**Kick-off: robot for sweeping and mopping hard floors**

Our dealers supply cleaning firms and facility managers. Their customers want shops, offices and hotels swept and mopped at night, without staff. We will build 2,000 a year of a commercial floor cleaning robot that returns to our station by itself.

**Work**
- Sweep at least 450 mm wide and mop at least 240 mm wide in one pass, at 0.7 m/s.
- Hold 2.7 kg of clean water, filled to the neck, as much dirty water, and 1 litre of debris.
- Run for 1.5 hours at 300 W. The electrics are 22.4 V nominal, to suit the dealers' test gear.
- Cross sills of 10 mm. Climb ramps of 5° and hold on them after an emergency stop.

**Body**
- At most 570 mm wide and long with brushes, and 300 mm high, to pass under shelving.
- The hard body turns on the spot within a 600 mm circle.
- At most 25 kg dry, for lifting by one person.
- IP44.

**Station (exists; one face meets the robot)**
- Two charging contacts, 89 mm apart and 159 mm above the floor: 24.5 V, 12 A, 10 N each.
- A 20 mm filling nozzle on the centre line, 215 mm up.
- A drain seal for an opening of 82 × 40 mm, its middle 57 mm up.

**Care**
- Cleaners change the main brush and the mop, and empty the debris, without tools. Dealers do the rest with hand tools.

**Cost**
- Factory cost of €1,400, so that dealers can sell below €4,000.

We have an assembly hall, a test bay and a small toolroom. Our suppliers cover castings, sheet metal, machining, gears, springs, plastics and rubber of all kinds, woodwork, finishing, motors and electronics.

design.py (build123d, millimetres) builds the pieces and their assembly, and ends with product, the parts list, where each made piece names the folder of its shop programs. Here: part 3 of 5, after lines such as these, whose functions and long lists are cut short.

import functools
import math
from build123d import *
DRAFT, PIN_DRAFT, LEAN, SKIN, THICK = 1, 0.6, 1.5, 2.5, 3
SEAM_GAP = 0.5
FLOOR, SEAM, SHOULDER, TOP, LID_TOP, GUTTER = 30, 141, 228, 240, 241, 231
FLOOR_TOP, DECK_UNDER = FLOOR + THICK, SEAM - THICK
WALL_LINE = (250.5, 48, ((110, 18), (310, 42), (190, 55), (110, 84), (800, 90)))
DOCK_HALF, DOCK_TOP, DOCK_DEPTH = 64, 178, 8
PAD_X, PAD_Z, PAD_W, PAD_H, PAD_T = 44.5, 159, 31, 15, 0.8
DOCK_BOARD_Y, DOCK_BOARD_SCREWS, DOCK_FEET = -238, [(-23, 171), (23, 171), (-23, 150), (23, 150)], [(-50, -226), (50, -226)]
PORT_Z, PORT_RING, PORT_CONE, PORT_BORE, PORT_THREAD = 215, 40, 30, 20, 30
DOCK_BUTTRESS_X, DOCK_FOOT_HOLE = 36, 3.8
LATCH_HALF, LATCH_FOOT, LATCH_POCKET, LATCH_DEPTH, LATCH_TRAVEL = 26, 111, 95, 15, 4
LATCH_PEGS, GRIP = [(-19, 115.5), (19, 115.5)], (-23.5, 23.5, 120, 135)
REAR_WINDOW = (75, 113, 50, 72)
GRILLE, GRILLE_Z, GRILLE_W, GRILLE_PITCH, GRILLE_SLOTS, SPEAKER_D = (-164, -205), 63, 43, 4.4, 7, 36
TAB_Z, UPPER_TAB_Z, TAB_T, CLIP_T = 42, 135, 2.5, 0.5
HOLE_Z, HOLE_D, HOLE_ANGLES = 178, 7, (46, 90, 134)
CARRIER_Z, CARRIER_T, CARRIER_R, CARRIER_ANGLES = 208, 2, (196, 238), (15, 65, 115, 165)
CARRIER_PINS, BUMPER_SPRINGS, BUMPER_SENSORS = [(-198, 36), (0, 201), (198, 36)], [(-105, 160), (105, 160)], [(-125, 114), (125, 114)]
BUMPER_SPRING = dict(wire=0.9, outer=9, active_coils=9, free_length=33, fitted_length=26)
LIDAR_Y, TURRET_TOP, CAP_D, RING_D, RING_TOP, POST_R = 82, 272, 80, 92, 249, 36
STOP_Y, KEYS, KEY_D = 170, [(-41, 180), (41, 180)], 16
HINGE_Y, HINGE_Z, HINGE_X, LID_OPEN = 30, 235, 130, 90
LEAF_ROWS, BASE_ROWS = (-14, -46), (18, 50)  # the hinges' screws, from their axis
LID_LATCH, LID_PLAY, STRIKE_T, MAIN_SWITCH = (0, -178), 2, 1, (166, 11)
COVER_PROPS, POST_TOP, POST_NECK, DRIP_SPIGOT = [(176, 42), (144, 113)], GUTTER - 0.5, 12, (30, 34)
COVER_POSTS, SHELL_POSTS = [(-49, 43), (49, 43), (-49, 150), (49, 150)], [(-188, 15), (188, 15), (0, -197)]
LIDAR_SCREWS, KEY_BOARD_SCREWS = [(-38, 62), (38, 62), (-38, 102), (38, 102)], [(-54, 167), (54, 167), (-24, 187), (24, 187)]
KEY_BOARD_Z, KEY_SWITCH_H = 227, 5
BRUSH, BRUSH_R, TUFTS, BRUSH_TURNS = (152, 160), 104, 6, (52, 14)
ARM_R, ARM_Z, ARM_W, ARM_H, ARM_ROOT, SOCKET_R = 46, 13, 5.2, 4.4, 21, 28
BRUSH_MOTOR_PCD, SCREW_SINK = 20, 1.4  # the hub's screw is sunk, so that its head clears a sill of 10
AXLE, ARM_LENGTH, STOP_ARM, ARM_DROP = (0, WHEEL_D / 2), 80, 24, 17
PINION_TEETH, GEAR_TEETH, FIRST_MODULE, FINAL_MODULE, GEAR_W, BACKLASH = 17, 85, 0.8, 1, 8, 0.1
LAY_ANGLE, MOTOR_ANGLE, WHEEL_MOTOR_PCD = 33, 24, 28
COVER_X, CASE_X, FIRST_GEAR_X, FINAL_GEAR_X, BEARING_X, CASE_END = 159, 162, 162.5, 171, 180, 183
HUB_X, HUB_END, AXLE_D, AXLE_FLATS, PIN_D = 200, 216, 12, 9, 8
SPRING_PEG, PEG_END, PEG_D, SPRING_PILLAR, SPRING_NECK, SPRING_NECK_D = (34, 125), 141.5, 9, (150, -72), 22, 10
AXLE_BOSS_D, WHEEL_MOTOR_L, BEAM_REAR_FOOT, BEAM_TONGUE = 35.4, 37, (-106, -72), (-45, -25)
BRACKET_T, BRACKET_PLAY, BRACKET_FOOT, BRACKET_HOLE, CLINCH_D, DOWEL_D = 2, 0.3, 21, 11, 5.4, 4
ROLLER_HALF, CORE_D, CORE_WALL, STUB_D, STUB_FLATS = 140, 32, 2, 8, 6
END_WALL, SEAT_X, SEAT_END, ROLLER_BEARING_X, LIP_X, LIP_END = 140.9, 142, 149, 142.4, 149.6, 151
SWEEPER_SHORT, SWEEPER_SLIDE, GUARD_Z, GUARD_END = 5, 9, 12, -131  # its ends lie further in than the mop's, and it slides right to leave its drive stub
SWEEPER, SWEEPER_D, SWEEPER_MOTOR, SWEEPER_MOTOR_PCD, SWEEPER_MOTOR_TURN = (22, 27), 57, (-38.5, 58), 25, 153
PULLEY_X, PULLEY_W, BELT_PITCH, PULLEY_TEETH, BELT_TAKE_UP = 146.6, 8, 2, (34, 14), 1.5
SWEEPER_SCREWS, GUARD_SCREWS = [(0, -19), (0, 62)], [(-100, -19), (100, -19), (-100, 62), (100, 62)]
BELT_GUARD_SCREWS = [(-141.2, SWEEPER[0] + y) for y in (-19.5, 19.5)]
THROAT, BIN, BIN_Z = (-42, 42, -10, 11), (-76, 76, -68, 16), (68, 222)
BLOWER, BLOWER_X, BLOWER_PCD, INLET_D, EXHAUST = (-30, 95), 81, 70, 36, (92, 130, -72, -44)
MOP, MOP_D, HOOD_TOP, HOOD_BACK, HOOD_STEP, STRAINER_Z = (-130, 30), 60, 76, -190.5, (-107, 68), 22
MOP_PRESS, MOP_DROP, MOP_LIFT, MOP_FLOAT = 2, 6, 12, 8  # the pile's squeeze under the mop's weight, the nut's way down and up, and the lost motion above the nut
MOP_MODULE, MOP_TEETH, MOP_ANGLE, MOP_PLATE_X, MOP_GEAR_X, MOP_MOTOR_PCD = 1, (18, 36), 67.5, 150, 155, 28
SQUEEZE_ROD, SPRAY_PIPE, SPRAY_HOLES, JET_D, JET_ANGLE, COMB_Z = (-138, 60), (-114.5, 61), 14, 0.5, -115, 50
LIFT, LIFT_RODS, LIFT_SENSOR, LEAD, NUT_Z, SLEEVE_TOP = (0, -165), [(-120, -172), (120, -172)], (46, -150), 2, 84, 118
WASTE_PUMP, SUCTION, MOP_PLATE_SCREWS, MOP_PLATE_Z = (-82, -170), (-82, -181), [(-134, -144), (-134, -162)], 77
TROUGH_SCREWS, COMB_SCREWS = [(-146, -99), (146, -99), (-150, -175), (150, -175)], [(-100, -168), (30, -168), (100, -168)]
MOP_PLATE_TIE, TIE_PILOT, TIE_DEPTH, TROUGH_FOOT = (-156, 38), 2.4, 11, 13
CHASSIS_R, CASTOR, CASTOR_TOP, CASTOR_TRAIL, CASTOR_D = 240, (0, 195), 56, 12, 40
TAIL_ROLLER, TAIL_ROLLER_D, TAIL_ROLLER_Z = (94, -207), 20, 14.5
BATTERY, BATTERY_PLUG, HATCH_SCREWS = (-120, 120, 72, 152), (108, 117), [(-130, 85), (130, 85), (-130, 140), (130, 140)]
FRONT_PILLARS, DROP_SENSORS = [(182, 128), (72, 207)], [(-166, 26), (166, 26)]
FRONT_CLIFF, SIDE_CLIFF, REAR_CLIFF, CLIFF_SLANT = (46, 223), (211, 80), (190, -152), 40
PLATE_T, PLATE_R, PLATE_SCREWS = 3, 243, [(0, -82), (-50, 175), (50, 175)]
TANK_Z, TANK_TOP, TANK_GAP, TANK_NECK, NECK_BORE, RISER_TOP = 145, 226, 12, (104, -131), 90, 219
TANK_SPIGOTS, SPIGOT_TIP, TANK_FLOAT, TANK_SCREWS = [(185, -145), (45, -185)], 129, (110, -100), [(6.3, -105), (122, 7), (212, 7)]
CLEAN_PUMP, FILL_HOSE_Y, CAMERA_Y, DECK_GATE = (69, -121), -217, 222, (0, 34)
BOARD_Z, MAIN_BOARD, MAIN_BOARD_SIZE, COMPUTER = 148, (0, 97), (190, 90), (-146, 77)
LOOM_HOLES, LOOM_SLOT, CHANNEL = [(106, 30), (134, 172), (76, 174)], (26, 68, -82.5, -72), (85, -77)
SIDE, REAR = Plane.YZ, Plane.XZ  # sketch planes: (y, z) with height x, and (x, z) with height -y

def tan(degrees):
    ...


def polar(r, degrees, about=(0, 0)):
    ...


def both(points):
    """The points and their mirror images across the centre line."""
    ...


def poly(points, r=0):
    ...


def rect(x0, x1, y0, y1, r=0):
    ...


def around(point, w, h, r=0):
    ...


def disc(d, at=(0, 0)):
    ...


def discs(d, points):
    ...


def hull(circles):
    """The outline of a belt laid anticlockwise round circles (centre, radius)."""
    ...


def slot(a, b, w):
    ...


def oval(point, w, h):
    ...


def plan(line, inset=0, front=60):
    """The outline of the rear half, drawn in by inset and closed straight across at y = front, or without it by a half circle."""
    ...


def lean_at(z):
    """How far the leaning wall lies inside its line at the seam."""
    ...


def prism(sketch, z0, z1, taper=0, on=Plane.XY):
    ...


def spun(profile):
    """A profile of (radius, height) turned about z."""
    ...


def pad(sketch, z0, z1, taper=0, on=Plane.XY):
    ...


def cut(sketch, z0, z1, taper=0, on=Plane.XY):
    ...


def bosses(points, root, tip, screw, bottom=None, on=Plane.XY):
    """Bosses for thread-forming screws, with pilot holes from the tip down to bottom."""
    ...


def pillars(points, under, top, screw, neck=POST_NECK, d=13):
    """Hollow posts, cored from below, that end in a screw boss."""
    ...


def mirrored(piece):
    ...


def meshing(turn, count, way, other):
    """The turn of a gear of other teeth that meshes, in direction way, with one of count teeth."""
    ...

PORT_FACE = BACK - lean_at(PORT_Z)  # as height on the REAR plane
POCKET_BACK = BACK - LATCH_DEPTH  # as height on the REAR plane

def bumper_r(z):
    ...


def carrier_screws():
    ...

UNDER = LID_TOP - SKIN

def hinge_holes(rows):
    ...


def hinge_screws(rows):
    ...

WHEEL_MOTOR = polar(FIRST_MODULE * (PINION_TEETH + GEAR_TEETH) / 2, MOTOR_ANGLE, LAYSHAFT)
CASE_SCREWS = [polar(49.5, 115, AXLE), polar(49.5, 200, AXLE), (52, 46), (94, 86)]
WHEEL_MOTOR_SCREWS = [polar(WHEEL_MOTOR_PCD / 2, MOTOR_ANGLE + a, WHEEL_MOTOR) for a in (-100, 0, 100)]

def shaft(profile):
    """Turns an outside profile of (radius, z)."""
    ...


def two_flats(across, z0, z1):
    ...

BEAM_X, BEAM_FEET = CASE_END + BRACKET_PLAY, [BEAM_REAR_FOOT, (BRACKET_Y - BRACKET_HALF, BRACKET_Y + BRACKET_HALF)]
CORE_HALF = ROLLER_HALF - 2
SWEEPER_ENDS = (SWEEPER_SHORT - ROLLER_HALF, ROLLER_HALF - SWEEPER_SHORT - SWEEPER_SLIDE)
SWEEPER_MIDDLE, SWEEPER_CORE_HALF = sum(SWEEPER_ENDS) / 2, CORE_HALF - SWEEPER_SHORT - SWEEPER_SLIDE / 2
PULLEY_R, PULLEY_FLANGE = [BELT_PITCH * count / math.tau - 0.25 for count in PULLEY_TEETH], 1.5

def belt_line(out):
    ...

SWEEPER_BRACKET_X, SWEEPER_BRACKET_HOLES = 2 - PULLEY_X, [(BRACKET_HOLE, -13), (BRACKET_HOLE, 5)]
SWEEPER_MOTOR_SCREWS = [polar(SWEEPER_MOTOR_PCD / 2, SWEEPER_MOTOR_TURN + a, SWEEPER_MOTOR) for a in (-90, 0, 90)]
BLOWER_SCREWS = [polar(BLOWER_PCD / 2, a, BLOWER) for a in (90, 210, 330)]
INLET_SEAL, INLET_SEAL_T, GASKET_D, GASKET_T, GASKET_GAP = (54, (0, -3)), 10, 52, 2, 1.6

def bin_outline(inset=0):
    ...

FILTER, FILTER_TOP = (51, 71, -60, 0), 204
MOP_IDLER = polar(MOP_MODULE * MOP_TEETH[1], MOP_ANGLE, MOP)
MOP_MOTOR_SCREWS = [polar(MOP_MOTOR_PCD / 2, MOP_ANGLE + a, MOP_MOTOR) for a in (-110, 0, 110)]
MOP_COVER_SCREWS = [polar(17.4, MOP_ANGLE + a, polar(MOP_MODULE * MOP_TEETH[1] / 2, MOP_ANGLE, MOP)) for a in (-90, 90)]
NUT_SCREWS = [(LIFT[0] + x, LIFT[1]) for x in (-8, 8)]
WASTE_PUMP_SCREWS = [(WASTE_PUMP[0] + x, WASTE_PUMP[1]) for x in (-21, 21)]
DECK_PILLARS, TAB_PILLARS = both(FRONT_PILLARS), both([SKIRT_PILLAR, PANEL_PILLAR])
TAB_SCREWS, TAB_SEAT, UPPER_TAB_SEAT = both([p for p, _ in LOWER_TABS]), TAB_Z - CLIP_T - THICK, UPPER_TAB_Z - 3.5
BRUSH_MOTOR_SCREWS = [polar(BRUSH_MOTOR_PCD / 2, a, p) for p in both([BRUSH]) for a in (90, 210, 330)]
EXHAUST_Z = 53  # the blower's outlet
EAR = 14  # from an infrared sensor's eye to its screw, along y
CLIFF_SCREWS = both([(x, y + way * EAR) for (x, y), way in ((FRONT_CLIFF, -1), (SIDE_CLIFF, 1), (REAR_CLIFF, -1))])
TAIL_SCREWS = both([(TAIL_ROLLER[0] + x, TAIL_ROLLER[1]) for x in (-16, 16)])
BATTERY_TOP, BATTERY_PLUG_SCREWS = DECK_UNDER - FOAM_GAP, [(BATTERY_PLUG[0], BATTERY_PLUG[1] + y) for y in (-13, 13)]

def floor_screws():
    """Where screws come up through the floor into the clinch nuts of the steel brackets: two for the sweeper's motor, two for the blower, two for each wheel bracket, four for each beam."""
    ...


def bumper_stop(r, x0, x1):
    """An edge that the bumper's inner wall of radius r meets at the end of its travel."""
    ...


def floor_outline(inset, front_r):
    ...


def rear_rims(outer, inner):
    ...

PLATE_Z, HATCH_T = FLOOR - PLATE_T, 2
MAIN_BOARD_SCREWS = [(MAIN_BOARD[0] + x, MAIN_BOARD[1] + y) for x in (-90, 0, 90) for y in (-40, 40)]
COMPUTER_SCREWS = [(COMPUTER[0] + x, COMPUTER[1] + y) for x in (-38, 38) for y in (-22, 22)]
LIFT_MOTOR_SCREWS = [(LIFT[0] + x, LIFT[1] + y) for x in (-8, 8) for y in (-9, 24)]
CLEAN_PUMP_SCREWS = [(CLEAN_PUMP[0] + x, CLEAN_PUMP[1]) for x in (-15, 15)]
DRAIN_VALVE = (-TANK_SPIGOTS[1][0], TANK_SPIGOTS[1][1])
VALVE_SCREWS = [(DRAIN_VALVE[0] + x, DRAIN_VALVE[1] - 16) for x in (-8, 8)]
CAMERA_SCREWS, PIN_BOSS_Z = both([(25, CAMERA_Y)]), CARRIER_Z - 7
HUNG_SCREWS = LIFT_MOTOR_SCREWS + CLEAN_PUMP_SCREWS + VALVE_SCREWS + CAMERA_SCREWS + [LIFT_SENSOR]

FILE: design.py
def make_deck():
    inset, root, beam_slots = THICK + 0.4, SEAM - 0.5, both([(BEAM_X + BRACKET_T / 2, sum(BEAM_TONGUE) / 2)])
    with BuildPart() as deck:
        pad(floor_outline(inset, CHASSIS_R - 2) + [bumper_stop(bumper_r(SEAM) - THICK - 0.2, side * 60, side * 150) for side in (-1, 1)], DECK_UNDER, SEAM)
        cut(rect(-LATCH_HALF - 4, LATCH_HALF + 4, -260, 3 - POCKET_BACK, 2), DECK_UNDER, SEAM)
        # a lip that locates the rear shell, a rim in front, ribs under the tanks, and the bin's collar
        pad(rear_rims(inset + 0.1, inset + 2), root, TANK_Z + 2, 2)
        pad((disc(2 * CHASSIS_R - 4.6) - disc(2 * CHASSIS_R - 10.2)) & rect(-300, 300, 12, 300), root, SEAM + 18, DRAFT)
        pad([rect(side * 100, side * 228, y - 1.2, y + 1.2) for side in (-1, 1) for y in (-15, -55)] + [rect(side * 18, side * 200, -116.2, -113.8) for side in (-1, 1)]
            + [rect(side * 18, side * 165, -162.2, -159.8) for side in (-1, 1)] + [rect(side * 62, side * 135, -200.2, -197.8) for side in (-1, 1)], root, TANK_Z, DRAFT)
        pad([rect(-100, 100, y - 1.2, y + 1.2) for y in (72, 122, 162)], root, SEAM + 3, DRAFT)
        pad([around(p, 8, BEAM_TONGUE[1] - BEAM_TONGUE[0] + 6) for p in beam_slots], root, TANK_Z - 0.5, DRAFT)
        # ribs above and below take the moment of each lift rod, and buttresses back the dock board behind the pads
        pad([rect(x + u - 1.2, x + u + 1.2, -199, -115) for x, _ in LIFT_RODS for u in (-5.5, 5.5)], root, TANK_Z, DRAFT)
        pad([rect(x + u - 1.2, x + u + 1.2, y - 30, y + 25) for x, y in LIFT_RODS for u in (-5.2, 5.2)], DECK_UNDER, SLEEVE_TOP + MOP_LIFT + 0.5, DRAFT)
        back = DOCK_BOARD_Y + 1.6
        for side in (-1, 1):
            profile = poly([(back, root), (back + 0.3, DOCK_TOP - 6), (back + 4, DOCK_TOP - 6), (-219, TANK_Z), (-211, TANK_Z), (-210.8, root)])
            add(prism(profile, -100, 100, on=SIDE) & prism(around((side * DOCK_BUTTRESS_X, -225), 3, 60), root, DOCK_TOP, PIN_DRAFT))
            pad(rect(side * 10, side * 100, -213.2, -210.6), root, TANK_Z, DRAFT)
        pad(bin_outline(-2), root, SEAM + 12, DRAFT)
        cut(bin_outline(0.9), DECK_UNDER, SEAM + 13, -DRAFT)
        # posts for the shell, the cover, the bumper's pins, springs and sensors
        pillars(SHELL_POSTS, DECK_UNDER, GUTTER - SKIN, 3.5)
        pillars(COVER_POSTS, DECK_UNDER, POST_TOP, 3.5)
        pillars(both(COVER_PROPS), DECK_UNDER, POST_TOP, 2.9, d=11)
        pillars(CARRIER_PINS, DECK_UNDER, CARRIER_Z + CARRIER_T + 0.3, 3.5, CARRIER_T + 0.3, 16)
        pad(discs(7.6, CARRIER_PINS), CARRIER_Z - SKIN, PIN_BOSS_Z, DRAFT)
        cut(discs(2.9, CARRIER_PINS), CARRIER_Z + CARRIER_T + 0.3, PIN_BOSS_Z, PIN_DRAFT)
        pillars(BUMPER_SENSORS, DECK_UNDER, CARRIER_Z - 5, 2.9, 9, 11)
        seat = CARRIER_Z + (CARRIER_T - BUMPER_SPRING["outer"]) / 2
        for x, y in BUMPER_SPRINGS:
            pad(rect(x - 7.5, x + 7.5, y - 3, y + 10, 2), seat, root, -0.75)
            cut(rect(x - 5.3, x + 5.3, y - 0.8, y + 7.8, 1), seat - SKIN, DECK_UNDER, -0.75)
            pad(rect(x - 7.2, x + 7.2, y - 2.7, y + 9.7, 1.7) - rect(x - 4.7, x + 4.7, y, y + 12), seat, seat + 9, DRAFT)
        # bosses, the sprue's stub, sockets for the lift's rods, and holes for screws, hoses and looms
        bosses(MAIN_BOARD_SCREWS + COMPUTER_SCREWS, root, BOARD_Z, 2.9, DECK_UNDER + 1.2)
        bosses([(x, y - EAR) for x, y in DROP_SENSORS] + BATTERY_PLUG_SCREWS, root, SEAM + 6, 2.9, DECK_UNDER)
        pad(discs(7.6, both(TANK_SCREWS) + TAB_PILLARS), TANK_Z, root, -DRAFT)
        pad(discs(7.6, DOCK_FEET), SEAM + SEAM_GAP + 0.15, root)
        pad(discs(7.6, TAB_PILLARS), UPPER_TAB_Z + TAB_T, DECK_UNDER)
        pad(discs(7.6, both(TANK_SCREWS) + DOCK_FEET), DECK_UNDER - 4, DECK_UNDER, -DRAFT)
        cut(discs(2.9, both(TANK_SCREWS) + DOCK_FEET + TAB_PILLARS), TANK_Z, DECK_UNDER - 4, PIN_DRAFT)
        pad(disc(6.4, DECK_GATE), SLEEVE_TOP + MOP_LIFT, DECK_UNDER, -DRAFT)
        pad([disc(13.5, p) - disc(8.15, p) for p in LIFT_RODS], DECK_UNDER, SLEEVE_TOP + MOP_LIFT, PIN_DRAFT)
        cut(discs(4, DECK_PILLARS) + discs(4.4, LIFT_RODS + both([SPRING_PILLAR])) + discs(3.3, HUNG_SCREWS) + discs(13, both(TANK_SPIGOTS) + [(0, FILL_HOSE_Y)]) + discs(16, both([TANK_FLOAT]))
            + [around(p, 8.4, 12.4, 1) for p in DROP_SENSORS] + [around(BATTERY_PLUG, 9, 17, 2)] + [around(p, 26, 18, 6) for p in both(LOOM_HOLES)]
            + [rect(side * LOOM_SLOT[0], side * LOOM_SLOT[1], *LOOM_SLOT[2:], 4) for side in (-1, 1)], UPPER_TAB_Z + TAB_T, SEAM)
        cut(discs(10, both([SIDE_CLIFF]) + [DRIP_SPIGOT]), DECK_UNDER, SEAM)
        cut([around(p, BRACKET_T + 0.5, BEAM_TONGUE[1] - BEAM_TONGUE[0] + 0.3) for p in beam_slots], TANK_Z, DECK_UNDER, -DRAFT)
    return deck.part


def tank_outline(inset=0):
    """The right tank's plan: it leaves room for the bin, the dock board and a cable way between the tanks."""
    g = TANK_GAP + inset
    inner = poly([(300, -inset), (92 + inset, -inset), (92 + inset, -84 - inset), (g, -84 - inset), (g, -217 + inset), (69 + inset, -217 + inset), (69 + inset, -300), (300, -300)], 6)
    outline = plan(WALL_LINE, 7.5 + inset) & inner
    corners = [outline.vertices().sort_by_distance(p)[0] for p in ((240, 0, 0), (69, -245, 0))]
    return outline.fillet_2d(6 - inset, corners)


@functools.cache
def make_clean_tank():
    """The dome of the tank, hot-plate welded to its base. A hand passes the neck to wipe it out or change the float."""
    with BuildPart() as tank:
        pad(tank_outline(), TANK_Z + SKIN, TANK_TOP, LEAN)
        cut(tank_outline(SKIN), TANK_Z + SKIN, TANK_TOP - SKIN, LEAN)
        pad(disc(NECK_BORE + 5, TANK_NECK), TANK_TOP, TANK_TOP + 5, DRAFT)
        cut(disc(NECK_BORE, TANK_NECK), TANK_TOP - SKIN, TANK_TOP + 5, -PIN_DRAFT)
    return tank.part

def tank_floor(spigots, riser=False):
    """spigots: the outside diameter of each at its root. A riser carries the first up above the highest water."""
    with BuildPart() as base:
        pad(tank_outline() + [around((x + 2 * (y < 0), y - 2 * (y > 0)), 11 + 4 * (y < 0), 11 + 4 * (y > 0), 3) for x, y in TANK_SCREWS], TANK_Z, TANK_Z + SKIN)
        pad(tank_outline(SKIN + 0.2) - tank_outline(SKIN + 1.8), TANK_Z + SKIN, TANK_Z + SKIN + 3)
        pad([disc(d, p) for d, p in zip(spigots, TANK_SPIGOTS)], TANK_Z, SPIGOT_TIP, DRAFT)
        cut([disc(d - 2.4, p) for d, p in zip(spigots, TANK_SPIGOTS)], TANK_Z + SKIN, SPIGOT_TIP, PIN_DRAFT)
        if riser:
            pad(disc(13, TANK_SPIGOTS[0]), TANK_Z + SKIN, RISER_TOP, PIN_DRAFT)
            cut(disc(7.2, TANK_SPIGOTS[0]), TANK_Z + SKIN, RISER_TOP, -PIN_DRAFT)
        cut(discs(4, TANK_SCREWS) + [disc(8.2, TANK_FLOAT)], TANK_Z, TANK_Z + SKIN)
    return base.part


def make_clean_tank_base():
    """Its spigots take hoses of 5 and 6 mm bore."""
    return tank_floor((6.2, 7.4))


def make_dirty_tank():
    return mirrored(make_clean_tank())


def make_dirty_tank_base():
    """Its spigots take a hose of 6 mm bore and the drain valve's seal; the inlet's riser keeps the tank from running back through the pump."""
    return mirrored(tank_floor((7.4, 9.6), riser=True))


def make_tank_cap():
    """Soft plug with a vent hole; z = 0 is the neck's rim."""
    r = NECK_BORE / 2
    with BuildPart() as cap:
        add(spun([(0.8, 2.2), (r + 3.5, 2.2), (r + 4, 0), (r + 0.25, 0), (r + 0.15, -5), (r - 0.7, -6.5), (r - 2.2, -6.5), (r - 2.4, 0), (0.8, 0)]))
    return cap.part


# ======================================================================== boards, as bare laminate
DOCK_BOARD, CHARGE_WIRES, RECEIVERS, KEY_BOARD_BACK = (-63, 63, 145.5, 175.5), [(-10, 164), (10, 164)], [(-6, 148), (6, 148)], 161


def dock_board_outline():
    """Its two receivers lie on their backs and look through the window; x is the robot's x, y the height."""
    return rect(*DOCK_BOARD, 2)


def pad_pins():
    return [(x + way * (PAD_W - PAD_T) / 2, PAD_Z) for x in (-PAD_X, PAD_X) for way in (-1, 1)]


def make_dock_board():
    with BuildPart() as board:
        pad(dock_board_outline() - discs(2.4, DOCK_BOARD_SCREWS) - discs(2.8, CHARGE_WIRES) - [slot((x, z - 1.9), (x, z + 1.9), 1.2) for x, z in pad_pins()], 0, 1.6)
    return board.part


def key_board_outline():
    return poly([(-59, KEY_BOARD_BACK), (-16, KEY_BOARD_BACK), (-16, STOP_Y + 15), (16, STOP_Y + 15), (16, KEY_BOARD_BACK), (59, KEY_BOARD_BACK), (59, 197), (40, 197), (40, 204.5), (-40, 204.5), (-40, 197), (-59, 197)], 2)


def make_key_board():
    with BuildPart() as board:
        pad(key_board_outline() - discs(3.2, KEY_BOARD_SCREWS), 0, 1.6)
    return board.part


def main_board_outline():
    return around(MAIN_BOARD, *MAIN_BOARD_SIZE, 3)


def make_main_board():
    with BuildPart() as board:
        pad(main_board_outline() - discs(3.2, MAIN_BOARD_SCREWS), 0, 1.6)
    return board.part


# ======================================================================== bought parts, modelled simply
@functools.cache
def ring(bore, outside, width):
    with BuildPart() as piece:
        pad(disc(outside) - disc(bore), 0, width)
    return piece.part


@functools.cache
def screw(d, length, head, high, point, cross=True):
    """Pan or button head with its recess; point: (radius, length) of the tip's cone."""
    with BuildPart() as piece:
        add(spun([(0, -length), (point[0], -length), (d / 2, point[1] - length), (d / 2, 0), (head / 2, 0), (head / 2, high * (0.55 if cross else 0.2)), (head * 0.3, high), (0, high)]))
        cut(around((0, 0), 0.5 * head, 0.14 * head) + around((0, 0), 0.14 * head, 0.5 * head) if cross else poly([polar(0.36 * d, 60 * k) for k in range(6)]), high, 0.3 * high)
    return piece.part


def tapping(d, length):
    return screw(d, length, round(1.9 * d, 1), round(0.83 * d, 2), (0.1 * d, 0.8 * d))


def machine_screw(d, length):
    return screw(3, length, 5.6, 2.4, (1.15, 0.36)) if d == 3 else screw(d, length, 1.9 * d, 0.55 * d, (0.38 * d, 0.12 * d), False)


@functools.cache
def make_case_screw():
    with BuildPart() as piece:
        add(spun([(0, -13), (0.3, -13), (1.45, -10.7), (1.45, -1.55), (2.9, -0.1), (0, -0.1)]))
        cut(around((0, 0), 2.8, 0.8) + around((0, 0), 0.8, 2.8), 0, -1.4)
    return piece.part


@functools.cache
def make_thumb_screw():
    with BuildPart() as piece:
        shaft([(1.15, -10), (1.5, -9.6), (1.5, 0), (3, 0), (3, 2.5), (5.6, 2.5), (6, 2.9), (6, 4.6), (5.6, 5)])
    return piece.part


def nut(d, across, high):
    with BuildPart() as piece:
        pad(poly([polar(across / math.sqrt(3), 60 * k) for k in range(6)]) - disc(d), 0, high)
    return piece.part


def make_lock_nut():
    with BuildPart() as piece:
        add(nut(8, 13, 6.8))
        add(spun([(4, 6.8), (6.1, 6.8), (5.2, 9.2), (4, 9.2)]))
    return piece.part


@functools.cache
def make_clinch_nut():
    with BuildPart() as piece:
        add(spun([(2, -0.9), (CLINCH_D / 2, -0.9), (CLINCH_D / 2, 0), (3.95, 0), (3.95, 2), (2, 2)]))
    return piece.part


@functools.cache
def make_insert():
    with BuildPart() as piece:
        pad(disc(4) - disc(3), 0, -6)
    return piece.part


@functools.cache
def make_clip_nut():
    """Slips over a tab's end from +y; z = 0 is the tab's underside."""
    with BuildPart() as piece:
        pad(rect(-5, 6.1 + CLIP_T, -CLIP_T, TAB_T + CLIP_T) - rect(-6, 6.1, 0, TAB_T), -5.5, 5.5, on=SIDE)
        pad(disc(6.4), TAB_T + CLIP_T, TAB_T + 4)
        cut(disc(4), TAB_T, TAB_T + 4)
        cut(disc(5), 0, -CLIP_T)
    return piece.part


def make_e_clip():
    with BuildPart() as piece:
        pad(disc(12) - disc(6) - poly([(0, -2.6), (7, -3), (7, 3), (0, 2.6)]), 0, 0.7)
    return piece.part


def tapped_holes(points, d=3, face=0, depth=-7):
    return [{"male": False, "d": d, "pitch": {3: 0.5, 4: 0.7}[d], "from": [*p, face], "to": [*p, face + depth]} for p in points]


def flange_holes(pcd, spread):
    return [polar(pcd / 2, a) for a in (-spread, 0, spread)]


def motor_case(d, length, pilot, holes, bore):
    """Face on z = 0, body below."""
    with BuildPart() as case:
        add(spun([(0, -length), (d / 2 - 1.5, -length), (d / 2, 1.5 - length), (d / 2, 0), (pilot / 2, 0), (pilot / 2, 2), (0, 2)]))
        cut(disc(bore + 0.06), 2, 4 - length)
        cut(discs(3, holes), 0, -7)
    return case.part


def motor_shaft(d, inside, out, across=0):
    with BuildPart() as rotor:
        shaft([(d / 2, 4.2 - inside), (d / 2, out - 0.3), (d / 2 - 0.3, out)])
        if across:
            two_flats(across, out - 10, out)
    return rotor.part


WHEEL_MOTOR_HOLES, SWEEPER_MOTOR_HOLES = flange_holes(WHEEL_MOTOR_PCD, 100), flange_holes(SWEEPER_MOTOR_PCD, 90)
MOP_MOTOR_HOLES, BRUSH_MOTOR_HOLES = flange_holes(MOP_MOTOR_PCD, 110), flange_holes(BRUSH_MOTOR_PCD, 120)
BRUSH_SHAFT = FLOOR_TOP - ARM_Z - 3


def make_brush_shaft():
    with BuildPart() as rotor:
        add(motor_shaft(6, 62, BRUSH_SHAFT, 5))
        cut(disc(3), BRUSH_SHAFT, BRUSH_SHAFT - 7)
    return rotor.part


def pulley(r, bore):
    with BuildPart() as piece:
        rim = r + PULLEY_FLANGE
        shaft([(rim, 0), (rim, 0.7), (r, 0.7), (r, PULLEY_W - 0.7), (rim, PULLEY_W - 0.7), (rim, PULLEY_W)])
        cut(bore, 0, PULLEY_W)
    return piece.part


def make_belt():
    with BuildPart() as belt:
        pad(belt_line(1.3) - belt_line(0), -PULLEY_X - 1, 1 - PULLEY_X - PULLEY_W, on=SIDE)
    return belt.part


def make_bristles():
    """A sleeve with four rows of tufts, laid in a V toward the throat."""
    with BuildPart() as sleeve:
        pad(disc(CORE_D + 3), -SWEEPER_CORE_HALF, SWEEPER_CORE_HALF)
        tuft = poly([(16.5, -1.5), (SWEEPER_D / 2 - 0.2, -2.5), (SWEEPER_D / 2 - 0.2, 2.5), (16.5, 1.5)])
        add([prism(tuft.rotate(Axis.Z, a - 6 * abs(k)), 12 * k - 5, 12 * k + 5) for k in range(-10, 11) for a in range(0, 360, 90)])
        cut([disc(CORE_D + 0.04), rect(-40, 40, -40, -SWEEPER[1])], -ROLLER_HALF - 5, ROLLER_HALF + 5)
    return sleeve.part


def make_mop_cloth():
    with BuildPart() as sleeve:
        pad(disc(MOP_D) - disc(CORE_D + 0.04), -CORE_HALF, CORE_HALF)
    return sleeve.part


BLOWER_HOLES = [(y - BLOWER[0], z - BLOWER[1]) for y, z in BLOWER_SCREWS]
BLOWER_FACE = BLOWER_X + BRACKET_T + GASKET_GAP


def make_blower():
    x0, x1, y0, y1 = EXHAUST
    outlet = lambda t: rect(y0 - BLOWER[0] + t, y1 - BLOWER[0] - t, EXHAUST_Z - BLOWER[1], -5)
    with BuildPart() as blower:
        shaft([(42, 0), (42, 46), (40, 48), (24, 48), (23, 52)])
        pad(outlet(0), x0 - BLOWER_FACE, x1 - BLOWER_FACE)
        cut(disc(INLET_D), 0, 12)
        cut(disc(76) + outlet(2.5), x0 - BLOWER_FACE + 2.5, x1 - BLOWER_FACE - 2.5)
        cut(discs(4, BLOWER_HOLES), 0, 8)
    return blower.part


def make_filter():
    x0, x1, y0, y1 = FILTER
    low, high = BIN_Z[0] + 2.2, FILTER_TOP
    with BuildPart() as cartridge:
        pad(poly([(x0, low), (x1 + 0.1, low), (x1 + 0.1 + (high - low) * tan(DRAFT), high), (x0, high)]), -y0 - 0.1, -y1 + 0.1, on=REAR)
        cut([poly([(x0 - 1, z - 3), (x0 + 14, z), (x0 - 1, z + 3)]) for z in range(112, 200, 7)], -y0 - 3, -y1 + 3, on=REAR)
        cut(rect(y0 + 4, y1 - 4, low + 4, high - 4), x1 - 4, x1 + 5, on=SIDE)
    return cartridge.part


def relative(points, to):
    return [(x - to[0], y - to[1]) for x, y in points]


def make_lift_motor():
    """z = 0 is the deck's underside."""
    with BuildPart() as motor:
        pad(rect(-16, 16, -15, 31, 4), 0, -22)
        pad(disc(23, (0, -12)), -31, -55, on=REAR)
        cut(disc(8.06), -22, -4)
        cut(discs(3, relative(LIFT_MOTOR_SCREWS, LIFT)), 0, -7)
    return motor.part


def make_lead_screw():
    with BuildPart() as rod:
        shaft([(3.4, HOOD_TOP - MOP_DROP - 2 - DECK_UNDER), (4, HOOD_TOP - MOP_DROP - 1.4 - DECK_UNDER), (4, -4.2)])
    return rod.part


NUT_FLANGE = 3.5
SLEEVE_LENGTH = MOP_FLOAT + NUT_FLANGE


def make_lift_nut():
    """Slides on two sleeves of the mop frame, and lifts it by their screws' heads. Run down, it leaves the mop on the floor under its own 17 N, free to rise and fall by 4."""
    with BuildPart() as piece:
        shaft([(12, 0), (12, NUT_FLANGE), (5, NUT_FLANGE), (5, 10)])
        cut([disc(8.06)] + discs(4.2, relative(NUT_SCREWS, LIFT)), 0, 10)
    return piece.part


def make_lift_sensor():
    with BuildPart() as sensor:
        pad(around((0, 0), 8, 10, 1), 0, -47)
        cut(disc(3), 0, -7)
    return sensor.part


@functools.cache
def make_magnet():
    with BuildPart() as magnet:
        pad(disc(6), 0, 3)
    return magnet.part


def make_pipe_plug():
    with BuildPart() as pin:
        shaft([(1.6, 0), (2, 0.4), (2, 7.6), (1.6, 8)])
    return pin.part


def make_clean_pump():
    with BuildPart() as pump:
        pad(rect(-25, 25, -14, 14, 3), 0, -38)
        pad(disc(24, (0, -14)), -25, -55, on=SIDE)
        pad(discs(5.6, both([(7, -31)])), 25, 33, on=SIDE)
        cut(discs(3, both([(7, -31)])), 33, 10, on=SIDE)
        cut(rect(5, 12, -9, 9), -33, -29)
        cut(discs(3, relative(CLEAN_PUMP_SCREWS, CLEAN_PUMP)), 0, -7)
    return pump.part


def make_waste_pump():
    """Stands on the mop frame, with its suction pipe in the trough; z = 0 is its foot."""
    pipe = relative([SUCTION], WASTE_PUMP)[0]
    with BuildPart() as pump:
        pad(oval((0, 0), 52, 12) - discs(3.3, relative(WASTE_PUMP_SCREWS, WASTE_PUMP)), 0, 3)
        shaft([(16, 0), (16, 20), (13, 20), (13, 40)])
        pad(disc(8, pipe), 0, 18 - NUT_Z)
        pad(rect(-8, 6, 8, 21, 2), 6, 18)
        pad(disc(7, (16, 12)), -8, -18, on=SIDE)
        cut(disc(6, pipe), 12, 18 - NUT_Z)
        cut(disc(5, (16, 12)), 2, -18, on=SIDE)
        cut(rect(-3, 3, pipe[1], 18), 9, 15)
    return pump.part


DRAIN_SEAL = (8, 15.2, 8)  # bore, outside, length: the tank's spigot squeezes its wall by 15 to 19%


def make_drain_valve():
    with BuildPart() as valve:
        pad(rect(-13, 13, -34, 12, 4), 0, -30)
        pad(disc(12, (0, -27)), -30, -42)
        cut(disc(DRAIN_SEAL[1] - 0.2), 0, -DRAIN_SEAL[2])
        cut(disc(11), 0, -22)
        cut(disc(8, (0, -27)), -16, -42)
        cut(rect(-4, 4, -27, 0), -15, -22)
        cut(discs(3, relative(VALVE_SCREWS, DRAIN_VALVE)), 0, -7)
    return valve.part


def make_fill_valve():
    """Check valve cartridge; the station's nozzle pushes its poppet in, and a union nut holds it on the port. z as in the fill port."""
    elbow, r, nose = -PORT_FACE - FILL_HOSE_Y, PORT_THREAD / 2, PORT_BORE / 2 - 0.05
    with BuildPart() as valve:
        shaft([(7, elbow - 6), (7, -24), (12, -22), (12, -16), (r + 2.5, -16), (r + 2.5, -8), (r, -8), (r, -14), (nose, -14), (nose, -6), (8.8, -6), (8.8, -8), (8, -8), (8, -5.8), (7.2, -5)])
        pad(disc(7, (0, elbow)), 0, 18, on=REAR)
        cut(disc(5, (0, elbow)), 0, 18, on=REAR)
        cut(disc(9), -10, elbow - 3)
    return valve.part


def make_float_switch():
    with BuildPart() as switch:
        shaft([(4, -12), (4, 0), (7, 0), (7, 2), (4, 2), (4, 53), (11, 54), (11, 68), (4, 69), (4, 72)])
    return switch.part


def make_battery_plug():
    """Hangs through the deck, and enters the pack as that is pushed home; z = 0 is its flange."""
    with BuildPart() as plug:
        pad(around((0, 0), 10, 34, 3) - discs(3.3, relative(BATTERY_PLUG_SCREWS, BATTERY_PLUG)), 0, 2)
        pad(around((0, 0), 8, 16, 2), 0, -22)
        chamfer(plug.edges().group_by(Axis.Z)[0], 1.2)
    return plug.part


def make_tail_fork():
    """z = 0 is the base plate's underside."""
    axle = (0, TAIL_ROLLER_Z - PLATE_Z)
    with BuildPart() as fork:
        pad(oval((0, 0), 44, 12) - discs(4, both([(TAIL_SCREWS[-1][0] - TAIL_ROLLER[0], 0)])), 0, -2)
        pad(disc(9, axle) + rect(-4.5, 4.5, axle[1], -2), -8.3, 8.3, on=SIDE)
        cut(around((0, 0), 12.6, 12), -2, -25)
        pad(disc(4, axle), -8.3, 8.3, on=SIDE)
    return fork.part


def make_battery():
    with BuildPart() as pack:
        pad(rect(*BATTERY, 5), PLATE_Z, BATTERY_TOP)
        chamfer(pack.edges().group_by(Axis.Z)[-1], 2)
        cut(around(BATTERY_PLUG, 8.4, 16.4, 2), BATTERY_TOP, BATTERY_TOP - 11.5)
    return pack.part


def make_castor_stem():
    with BuildPart() as stem:
        shaft([(4, -12), (4, -3), (13, -3), (13, 0), (4, 0), (4, 15)])
    return stem.part


def make_castor_fork():
    axle = (-CASTOR_TRAIL, CASTOR_D / 2 - CASTOR_TOP)
    with BuildPart() as fork:
        pad(disc(32) - disc(8.06), -3.1, -12)
        pad(hull([(axle, 6), ((5, -12), 3), ((-8, -12), 3.01)]), -12, 12, on=SIDE)
        cut(rect(-9.5, 9.5, -40, 40), -12, -60)
        pad(disc(6, axle), -12, 12, on=SIDE)
        cut(disc(8.06), -3, -12)
    return fork.part


def make_castor_wheel():
    with BuildPart() as wheel:
        add(spun(rect(3.03, CASTOR_D / 2, -9.3, 9.3)))
        fillet(wheel.edges().filter_by(GeomType.CIRCLE).group_by(SortBy.RADIUS)[-1], 4)
    return wheel.part


LIDAR_Z = KEY_BOARD_Z + 1.6


def make_lidar_base():
    with BuildPart() as base:
        shaft([(34, -18), (34, 0), (27, 0), (27, 14)])
        pad([slot(p, (p[0] * 0.7, p[1] * 0.7), 9) - disc(3.3, p) for p in relative(LIDAR_SCREWS, (0, LIDAR_Y))], -3, 0)
        cut(disc(16.06), 14, 0)
    return base.part


def make_lidar_head():
    with BuildPart() as head:
        shaft([(8, 0.2), (8, 14.3), (29.5, 14.3), (29.5, 36), (28, 37.5)])
        cut([disc(11, (-10, 27)), disc(7, (12, 27))], 24, 31, on=REAR)
    return head.part


def make_camera():
    with BuildPart() as camera:
        pad(around((0, -9), 70, 18, 5), -10, 10, on=REAR)
        cut([disc(9, (-22, -9)), disc(6, (0, -9)), disc(9, (22, -9))], -10, -9, on=REAR)
        cut(discs(3, relative(CAMERA_SCREWS, (0, CAMERA_Y))), 0, -7)
    return camera.part


def make_computer():
    with BuildPart() as module:
        pad(around((0, 0), 85, 56, 3) - discs(3.2, relative(COMPUTER_SCREWS, COMPUTER)), 0, 1.6)
        pad(around((-4, 0), 48, 44), 1.6, 6)
        pad([rect(x, x + 1.5, -22, 22) for x in range(-28, 20, 5)], 6, 22)
        pad([rect(28, 42, y - 7, y + 7) for y in (-8, 8)], 1.6, 12)
    return module.part


def make_infrared_sensor():
    with BuildPart() as sensor:
        pad(rect(-5, 5, -EAR - 4, 7, 2) - disc(3.3, (0, -EAR)), 0, 2)
        pad(around((0, 0), 8, 12, 1), 0, -8.5)
    return sensor.part


def make_cliff_sensor():
    """The same ear, and an eye whose face is slanted forward."""
    with BuildPart() as sensor:
        add(make_infrared_sensor())
        cut(poly([(-0.5, -8.5), (7, -8.5), (7, -8.5 + 7.5 * tan(CLIFF_SLANT))]), -5, 5, on=SIDE)
    return sensor.part


def make_slot_sensor():
    with BuildPart() as sensor:
        pad(rect(-4, 4, -4, 8) - disc(3.3), 0, 2)
        pad(rect(6, 21, 0, 12) - rect(12, 22, 4.2, 7.8), -3, 3, on=SIDE)
    return sensor.part


def make_front_sensor():
    with BuildPart() as sensor:
        pad(around((0, 0), 11, 9, 1), -0.1, -5)
        pad(disc(HOLE_D - 0.2), -0.1, 1.8)
    return sensor.part


def make_rear_sensor():
    with BuildPart() as sensor:
        pad(around((0, 0), 14, 12, 1), -0.08, -4)
    return sensor.part


def make_speaker():
    with BuildPart() as speaker:
        add(spun([(0, -2.5), (6, -3), (15, 0), (SPEAKER_D / 2, 0), (SPEAKER_D / 2, -2), (9, -6), (9, -10), (0, -10)]))
    return speaker.part


def make_stop_button():
    with BuildPart() as button:
        shaft([(8, -28), (8, -12), (9.5, -12), (9.5, 0), (16, 0), (16, 2.8), (15, 3.4), (11, 3.4), (11, 2), (10.4, 2), (10.4, 7), (9.4, 8)])
    return button.part


def make_main_switch():
    with BuildPart() as switch:
        shaft([(7, -28), (7, -12), (8, -12), (8, 0), (9, 0), (9, 1.5), (6, 1.5), (6, 3)])
    return switch.part


def make_lid_latch():
    """A push on the lid's rear edge lets its magnetic plunger out by 12, and the next one locks it again; drawn in one piece"""
    high = UNDER - STRIKE_T - GUTTER
    with BuildPart() as latch:
        shaft([(5, -36), (5, 0), (7, 0), (7, 1), (3, 1), (3, high - 3), (4.5, high - 3), (4.5, high)])
    return latch.part


def make_strike_plate():
    with BuildPart() as plate:
        pad(disc(16), 0, STRIKE_T)
    return plate.part


def make_hinge_base():
    """The block below the knuckle is the open stop."""
    with BuildPart() as leaf:
        pad(rect(-13, 13, -3, BASE_ROWS[-1] + 5, 2) - discs(3.3, hinge_holes(BASE_ROWS)), -10.5, -9)
        for x in (-10, 4.1):
            pad(disc(6) + rect(-3, 1.5, -9.5, 0), x, x + 5.9, on=SIDE)
        pad(rect(-3, 0, -9.5, -5), -10, 10, on=SIDE)
        pad(disc(3), -10, 10, on=SIDE)
    return leaf.part


def make_hinge_leaf():
    with BuildPart() as leaf:
        pad(rect(-13, 13, LEAF_ROWS[-1] - 5, -4, 2) - discs(3.3, hinge_holes(LEAF_ROWS)), -5.5, -4)
        pad(disc(6) + poly([(-2.5, 0.5), (-7, -4.2), (-4.5, -5.5), (0, -2)]) + rect(0, 7.5, 0, 2) - disc(3.02), -4, 4, on=SIDE)
    return leaf.part


# ======================================================================== places
SIDES, NAMES = (-1, 1), ("left", "right")  # of a pair of copies, the first is the left one
HERE = Location()
UP, DOWN, AHEAD, BEHIND, RIGHT, LEFT = (0, 0, 1), (0, 0, -1), (0, 1, 0), (0, -1, 0), (1, 0, 0), (-1, 0, 0)


def on_axis(x, point, way, turn=0):
    """At (x, *point), with z along the x axis by way, turned from y toward z."""
    return Plane((x, *point), x_dir=(0, *polar(1, turn)), z_dir=(way, 0, 0)).location


def paired(x, point, way=1, turn=0):
    return [on_axis(side * x, point, side * way, turn) for side in SIDES]


def above(points, z):
    return [Pos(*p, z) for p in points]


def below(points, z, turn=0):
    return [Pos(*p, z) * Rot(0, 0, turn) * Rot(180, 0, 0) for p in points]


def forward(points, y):
    return [Plane((x, y, z), z_dir=AHEAD).location for x, z in points]


def rear_sensor_place(side):
    """On the inner face of a rear window."""
    back, half, ((r0, bend), (r1, _), *_) = WALL_LINE
    z, heading = sum(REAR_WINDOW[2:]) / 2, 20.5
    x, y = polar(r1 - lean_at(z) - SKIN - 1.5, heading - 90, polar(r0 - r1, bend - 90, (half, r0 - back)))
    out = Vector(*polar(1, side * heading - 90), tan(LEAN))
    return Plane((side * x, y, z), x_dir=Vector(UP).cross(out), z_dir=out).location


LAY_TURN = meshing(0, GEAR_TEETH, LAY_ANGLE, PINION_TEETH)
ROTOR_TURN = meshing(LAY_TURN, GEAR_TEETH, MOTOR_ANGLE, PINION_TEETH)
IDLER_TURN = meshing(0, MOP_TEETH[1], MOP_ANGLE, MOP_TEETH[1])
MOP_ROTOR_TURN = meshing(IDLER_TURN, MOP_TEETH[1], MOP_ANGLE, MOP_TEETH[0])
BRUSHES = list(zip(both([BRUSH]), BRUSH_TURNS))
ROLLER_ENDS = [on_axis(x, axis, side) for axis, ends in ((SWEEPER, SWEEPER_ENDS), (MOP, (-ROLLER_HALF, ROLLER_HALF))) for side, x in zip(SIDES, ends)]
ROLLER_BEARINGS = paired(ROLLER_BEARING_X - SWEEPER_SHORT, SWEEPER) + paired(ROLLER_BEARING_X, MOP)
CASTOR_AXLE = (CASTOR[1] - CASTOR_TRAIL, CASTOR_D / 2)
PIN_HEAD_X = BEAM_X + BRACKET_T
LATCH_SPRING_Y, LATCH_PEG_END = -POCKET_BACK - 5, 2.2 - POCKET_BACK
PIN_TOP = CARRIER_Z + CARRIER_T + 0.3


def each_side(job, x, points, way):
    return {f"{name} {job}": [on_axis(side * x, p, side * way) for p in points] for side, name in zip(SIDES, NAMES)}


# Machine screws but the thumb screws carry a dry nylon locking patch, as liquid locker crazes the mouldings, and those under the floor are stainless; their names give the size only
FASTENERS = {  # for each size, job by job, where the washers lie and where the heads bear
    "Lift sleeve": {"lift nut": above(NUT_SCREWS, NUT_Z)},
    "Washer 3": {"latch": forward(LATCH_PEGS, LATCH_PEG_END)},
    "Washer 4": {"pins": above(CARRIER_PINS, PIN_TOP), **each_side("peg", PEG_END, [SPRING_PEG], -1)},
    "Washer 5": {**each_side("gear", FINAL_GEAR_X, [AXLE], -1), **each_side("hub", HUB_END, [AXLE], 1)},
    "Screw 3.5x16": {"tail rollers": below(TAIL_SCREWS, PLATE_Z - 2)},
    "Screw 3.5x13": {"base plate": below(PLATE_SCREWS, PLATE_Z), "housing": below(SWEEPER_SCREWS, SWEEPER[1]), "upper tabs": below(TAB_PILLARS, UPPER_TAB_SEAT),
                     "deck": above(DECK_PILLARS, SEAM), "shell": above(SHELL_POSTS, GUTTER), "cover": above(COVER_POSTS, GUTTER + 2)},
    "Screw 3.5x9.5": {"carrier": below(carrier_screws(), CARRIER_Z), "pins": above(CARRIER_PINS, PIN_TOP + 1), **each_side("peg", PEG_END - 1, [SPRING_PEG], -1),
                      "tanks": above(both(TANK_SCREWS), TANK_Z + SKIN), "dock panel": above(DOCK_FEET, SEAM + SEAM_GAP + 1.85), "mop plate": above(MOP_PLATE_SCREWS, MOP_PLATE_Z + BRACKET_T)},
    "Screw 2.9x19": {"lift nut": above(NUT_SCREWS, NUT_Z + SLEEVE_LENGTH)},
    "Screw 2.9x9.5": {"comb": below(COMB_SCREWS, COMB_Z), "belt guard": below(BELT_GUARD_SCREWS, SWEEPER[1] - SKIN),
                      "waste pump": above(WASTE_PUMP_SCREWS, NUT_Z + 3), "mop cover": [on_axis(-MOP_PLATE_X, p, 1) for p in MOP_COVER_SCREWS],
                      "boards": above(MAIN_BOARD_SCREWS + COMPUTER_SCREWS, BOARD_Z + 1.6), "slot sensors": above(BUMPER_SENSORS, CARRIER_Z - 3), "lidar": below(LIDAR_SCREWS, LIDAR_Z - 3),
                      "cliff sensors": above(CLIFF_SCREWS, FLOOR_TOP + 8), "drop sensors": above([(x, y - EAR) for x, y in DROP_SENSORS], SEAM + 8),
                      "key board": below(KEY_BOARD_SCREWS, KEY_BOARD_Z), "hinge bases": below(hinge_screws(BASE_ROWS), HINGE_Z - 10.5), "hinge leaves": below(hinge_screws(LEAF_ROWS), HINGE_Z - 5.5),
                      "latch": forward(LATCH_PEGS, LATCH_PEG_END + 0.8), "battery plug": above(BATTERY_PLUG_SCREWS, SEAM + 8),
                      "plate tie": [on_axis(-MOP_PLATE_X - BRACKET_T, MOP_PLATE_TIE, -1)]},
    "Screw 2.2x6.5": {"dock board": forward(DOCK_BOARD_SCREWS, DOCK_BOARD_Y + 1.6)},
    "Case screw": each_side("case", COVER_X, CASE_SCREWS, -1),
    "Screw M3x8": {**each_side("motor", CASE_X, WHEEL_MOTOR_SCREWS, 1), "sweeper motor": [on_axis(SWEEPER_BRACKET_X, p, -1) for p in SWEEPER_MOTOR_SCREWS],
                   "mop motor": [on_axis(-MOP_PLATE_X - BRACKET_T, p, -1) for p in MOP_MOTOR_SCREWS], "hung": above(HUNG_SCREWS, SEAM),
                   "idler pin": [on_axis(-MOP_PLATE_X, MOP_IDLER, 1)],
                   **{f"{name} brush": below([p], ARM_Z + SCREW_SINK) for name, p in zip(NAMES, both([BRUSH]))}},
    "Screw M3x10": {"brush motors": below(BRUSH_MOTOR_SCREWS, PLATE_Z), "hatch": below(HATCH_SCREWS, PLATE_Z - HATCH_T)},
    "Thumb screw": {"guard": below(GUARD_SCREWS, SWEEPER[1] - SKIN), "trough": below(TROUGH_SCREWS, MOP[1] - SKIN)},
    "Screw M4x10": {"floor": below(floor_screws(), PLATE_Z), "blower": [on_axis(BLOWER_X, p, -1) for p in BLOWER_SCREWS], "rods": above(LIFT_RODS, SEAM), "deck": above(both([SPRING_PILLAR]), SEAM),
                    "tabs": below(TAB_SCREWS, TAB_SEAT)},
    "Screw M5x10": {"posts": below(both([SPRING_PILLAR]), PLATE_Z), **each_side("gear", FINAL_GEAR_X - 1.2, [AXLE], -1), **each_side("hub", HUB_END + 1.2, [AXLE], 1)},
}


def heads(size):
    return [place for places in FASTENERS[size].values() for place in places]


def fixing(size, job):
    jobs = [name for name, places in FASTENERS[size].items() for _ in places]
    return [f"{size}-{k + 1}" for k, name in enumerate(jobs) if name == job]


def fixings(*jobs):
    return [copy for job in jobs for size in FASTENERS for copy in fixing(size, job)]


def copies(name, first, last=None):
    """The first so many copies, or those from first to last."""
    return [f"{name}-{k}" for k in (range(first, last + 1) if last else range(1, first + 1))]


def put(names, way=UP, travel=60):
    return {"put": [names] if isinstance(names, str) else names, "from": list(way), "travel": travel}


def group(name, first, *steps):
    return {"group": name, "steps": [{"put": [first] if isinstance(first, str) else first}, *steps]}


def screw_on(*jobs):
    """The steps that put in a job's washers and screws, each along its own axis."""
    return [put(fixing(size, job), [round(v, 6) + 0 for v in Plane(sizes[job][0]).z_dir], 20) for job in jobs for size, sizes in FASTENERS.items() if job in sizes]

# ======================================================================== wiring and hoses
PLUGS = {  # the middles of the main board's sockets
    **{name: (-64 + 11 * k, 60) for k, name in enumerate(("left rear cliff", "left float", "speaker", "waste pump", "drain valve"))}, "dock": (-10, 60),
    **{name: (64 - 11 * k, 60) for k, name in enumerate(("right rear cliff", "right float", "rear range", "clean pump", "lift sensor", "lift"))},
    **{f"{name} {job}": (side * x, y) for side, name in zip(SIDES, NAMES) for job, x, y in (("wheel", 87, 75), ("drop", 88, 114), ("bumper", 88, 125), ("brush", 79, 136), ("front cliff", 76, 126), ("side cliff", 76, 119))},
    "sweeper": (-87, 97), "blower": (87, 97), "mop": (-50, 74), "computer": (-70, 112), "keys": (-34, 136), "stop": (-20, 136), "front range": (-9, 128), "charger": (38, 133), "battery": (60, 133)}
POLE_GAP, DOCK_PLUG, KEY_PLUG = 7.2, (-10, 171.5), (-32, 166)
SPRAY_LOOP_X, SPRAY_LOOP_Z, SPRAY_RISE, SPRAY_BEND = 200, 124, (118, 158), 3.6  # the loop that follows the mop's lift; its bends are in diameters
UNDER_PUMP, UNDER_PUMP_MOTOR = 96, 107  # heights of the leads that pass below the clean pump
HOSE, BLACK_WIRE, RED_WIRE, GREY_WIRE = "#dfe6e8 plastic", "black rubber", "#b02020 plastic", "#70737a plastic"


def cable(d, finish, *corners, bend=3.1):
    """A run through corners (x, y, z), each on the frame or on the body named after it, and rounded to a radius of bend diameters."""
    points, owners, radius = [Vector(c[:3]) for c in corners], [c[3] if len(c) > 3 else "frame" for c in corners], bend * d
    ways = [(b - a).normalized() for a, b in zip(points, points[1:])]
    through = [(owners[0], points[0], ways[0])]
    for owner, corner, a, b in zip(owners[1:], points[1:], ways, ways[1:]):
        half = a.get_angle(b) / 2
        middle = corner + (b - a).normalized() * radius * (1 / math.cos(math.radians(half)) - 1)
        through += [(owner, corner - a * radius * tan(half), a), *([(owner, middle, (a + b).normalized())] if half > 20 else []), (owner, corner + b * radius * tan(half), b)]
    through += [(owners[-1], points[-1], ways[-1])]
    return {"d": d, "finish": finish, "through": [[owner, [round(v, 2) for v in at], [round(v, 3) for v in way]] for owner, at, way in through]}


def rise(plug, z, aside=0):
    x, y = PLUGS[plug]
    return [(x + aside, y, BOARD_Z + 1.6), (x + aside, y, z)]


def aft(plug, side, lane, under=None, aside=0):
    """From a socket along the channel beside the bin, and then down through the slot behind it."""
    z, (x, y), drop = 160 + 5.5 * lane, CHANNEL, side * (64 - 6.5 * lane)
    return [*rise(plug, z, aside), (side * x, min(PLUGS[plug][1], 70), z), (side * x, y, z), *([(drop, y, z), (drop, y, under)] if under else [(side * (lane - 3), y, z)])]


def side_cables(s, name):
    arm, (bx, by), (cx, cy), (sx, sy), (rx, ry) = f"{name} arm", BRUSH, FRONT_CLIFF, SIDE_CLIFF, REAR_CLIFF
    return [
        cable(4.5, BLACK_WIRE, *rise(f"{name} wheel", 168), (s * 100, 30, 168), (s * 100, 30, 74), (s * 135, 30, 74, arm), (s * 135, *polar(22.5, 215, WHEEL_MOTOR), arm)),
        cable(3, BLACK_WIRE, *rise(f"{name} brush", 162), (s * 130, 146, 162), (s * 138, 172, 162), (s * 138, 172, 128), (s * bx, by, 112), (s * bx, by, FLOOR_TOP + 62)),
        cable(3, GREY_WIRE, *rise(f"{name} front cliff", 168), (s * 68, 174, 168), (s * 68, 174, 110), (s * cx, cy, 75), (s * cx, cy, FLOOR_TOP + 8)),
        cable(3, GREY_WIRE, *rise(f"{name} side cliff", 191), (s * 125, 101, 191), (s * sx, sy, 191), (s * sx, sy, FLOOR_TOP + 8)),
        cable(3, GREY_WIRE, *rise(f"{name} bumper", 176), (s * 125, 130, 176), (s * 125, 130, CARRIER_Z - 5)),
        cable(3, GREY_WIRE, *rise(f"{name} drop", 185), (s * 140, 95, 185), (s * DROP_SENSORS[1][0], DROP_SENSORS[1][1], 185), (s * DROP_SENSORS[1][0], DROP_SENSORS[1][1], SEAM + 8)),
        cable(3, GREY_WIRE, *aft(f"{name} rear cliff", s, 0, 128), (s * 95, -85, 128), (s * 196, -85, 128), (s * 198, -92, 56), (s * rx, ry, 56), (s * rx, ry, FLOOR_TOP + 8)),
        cable(3, GREY_WIRE, *aft(f"{name} float", s, 1, 122), (s * TANK_FLOAT[0], TANK_FLOAT[1], 122), (s * TANK_FLOAT[0], TANK_FLOAT[1], TANK_Z + SKIN - 12)),
        cable(2.5, GREY_WIRE, *[(*polar(242, 90 - s * a), HOLE_Z, "bumper") for a in (1.3, 10, 22, 34, 42.7)])]
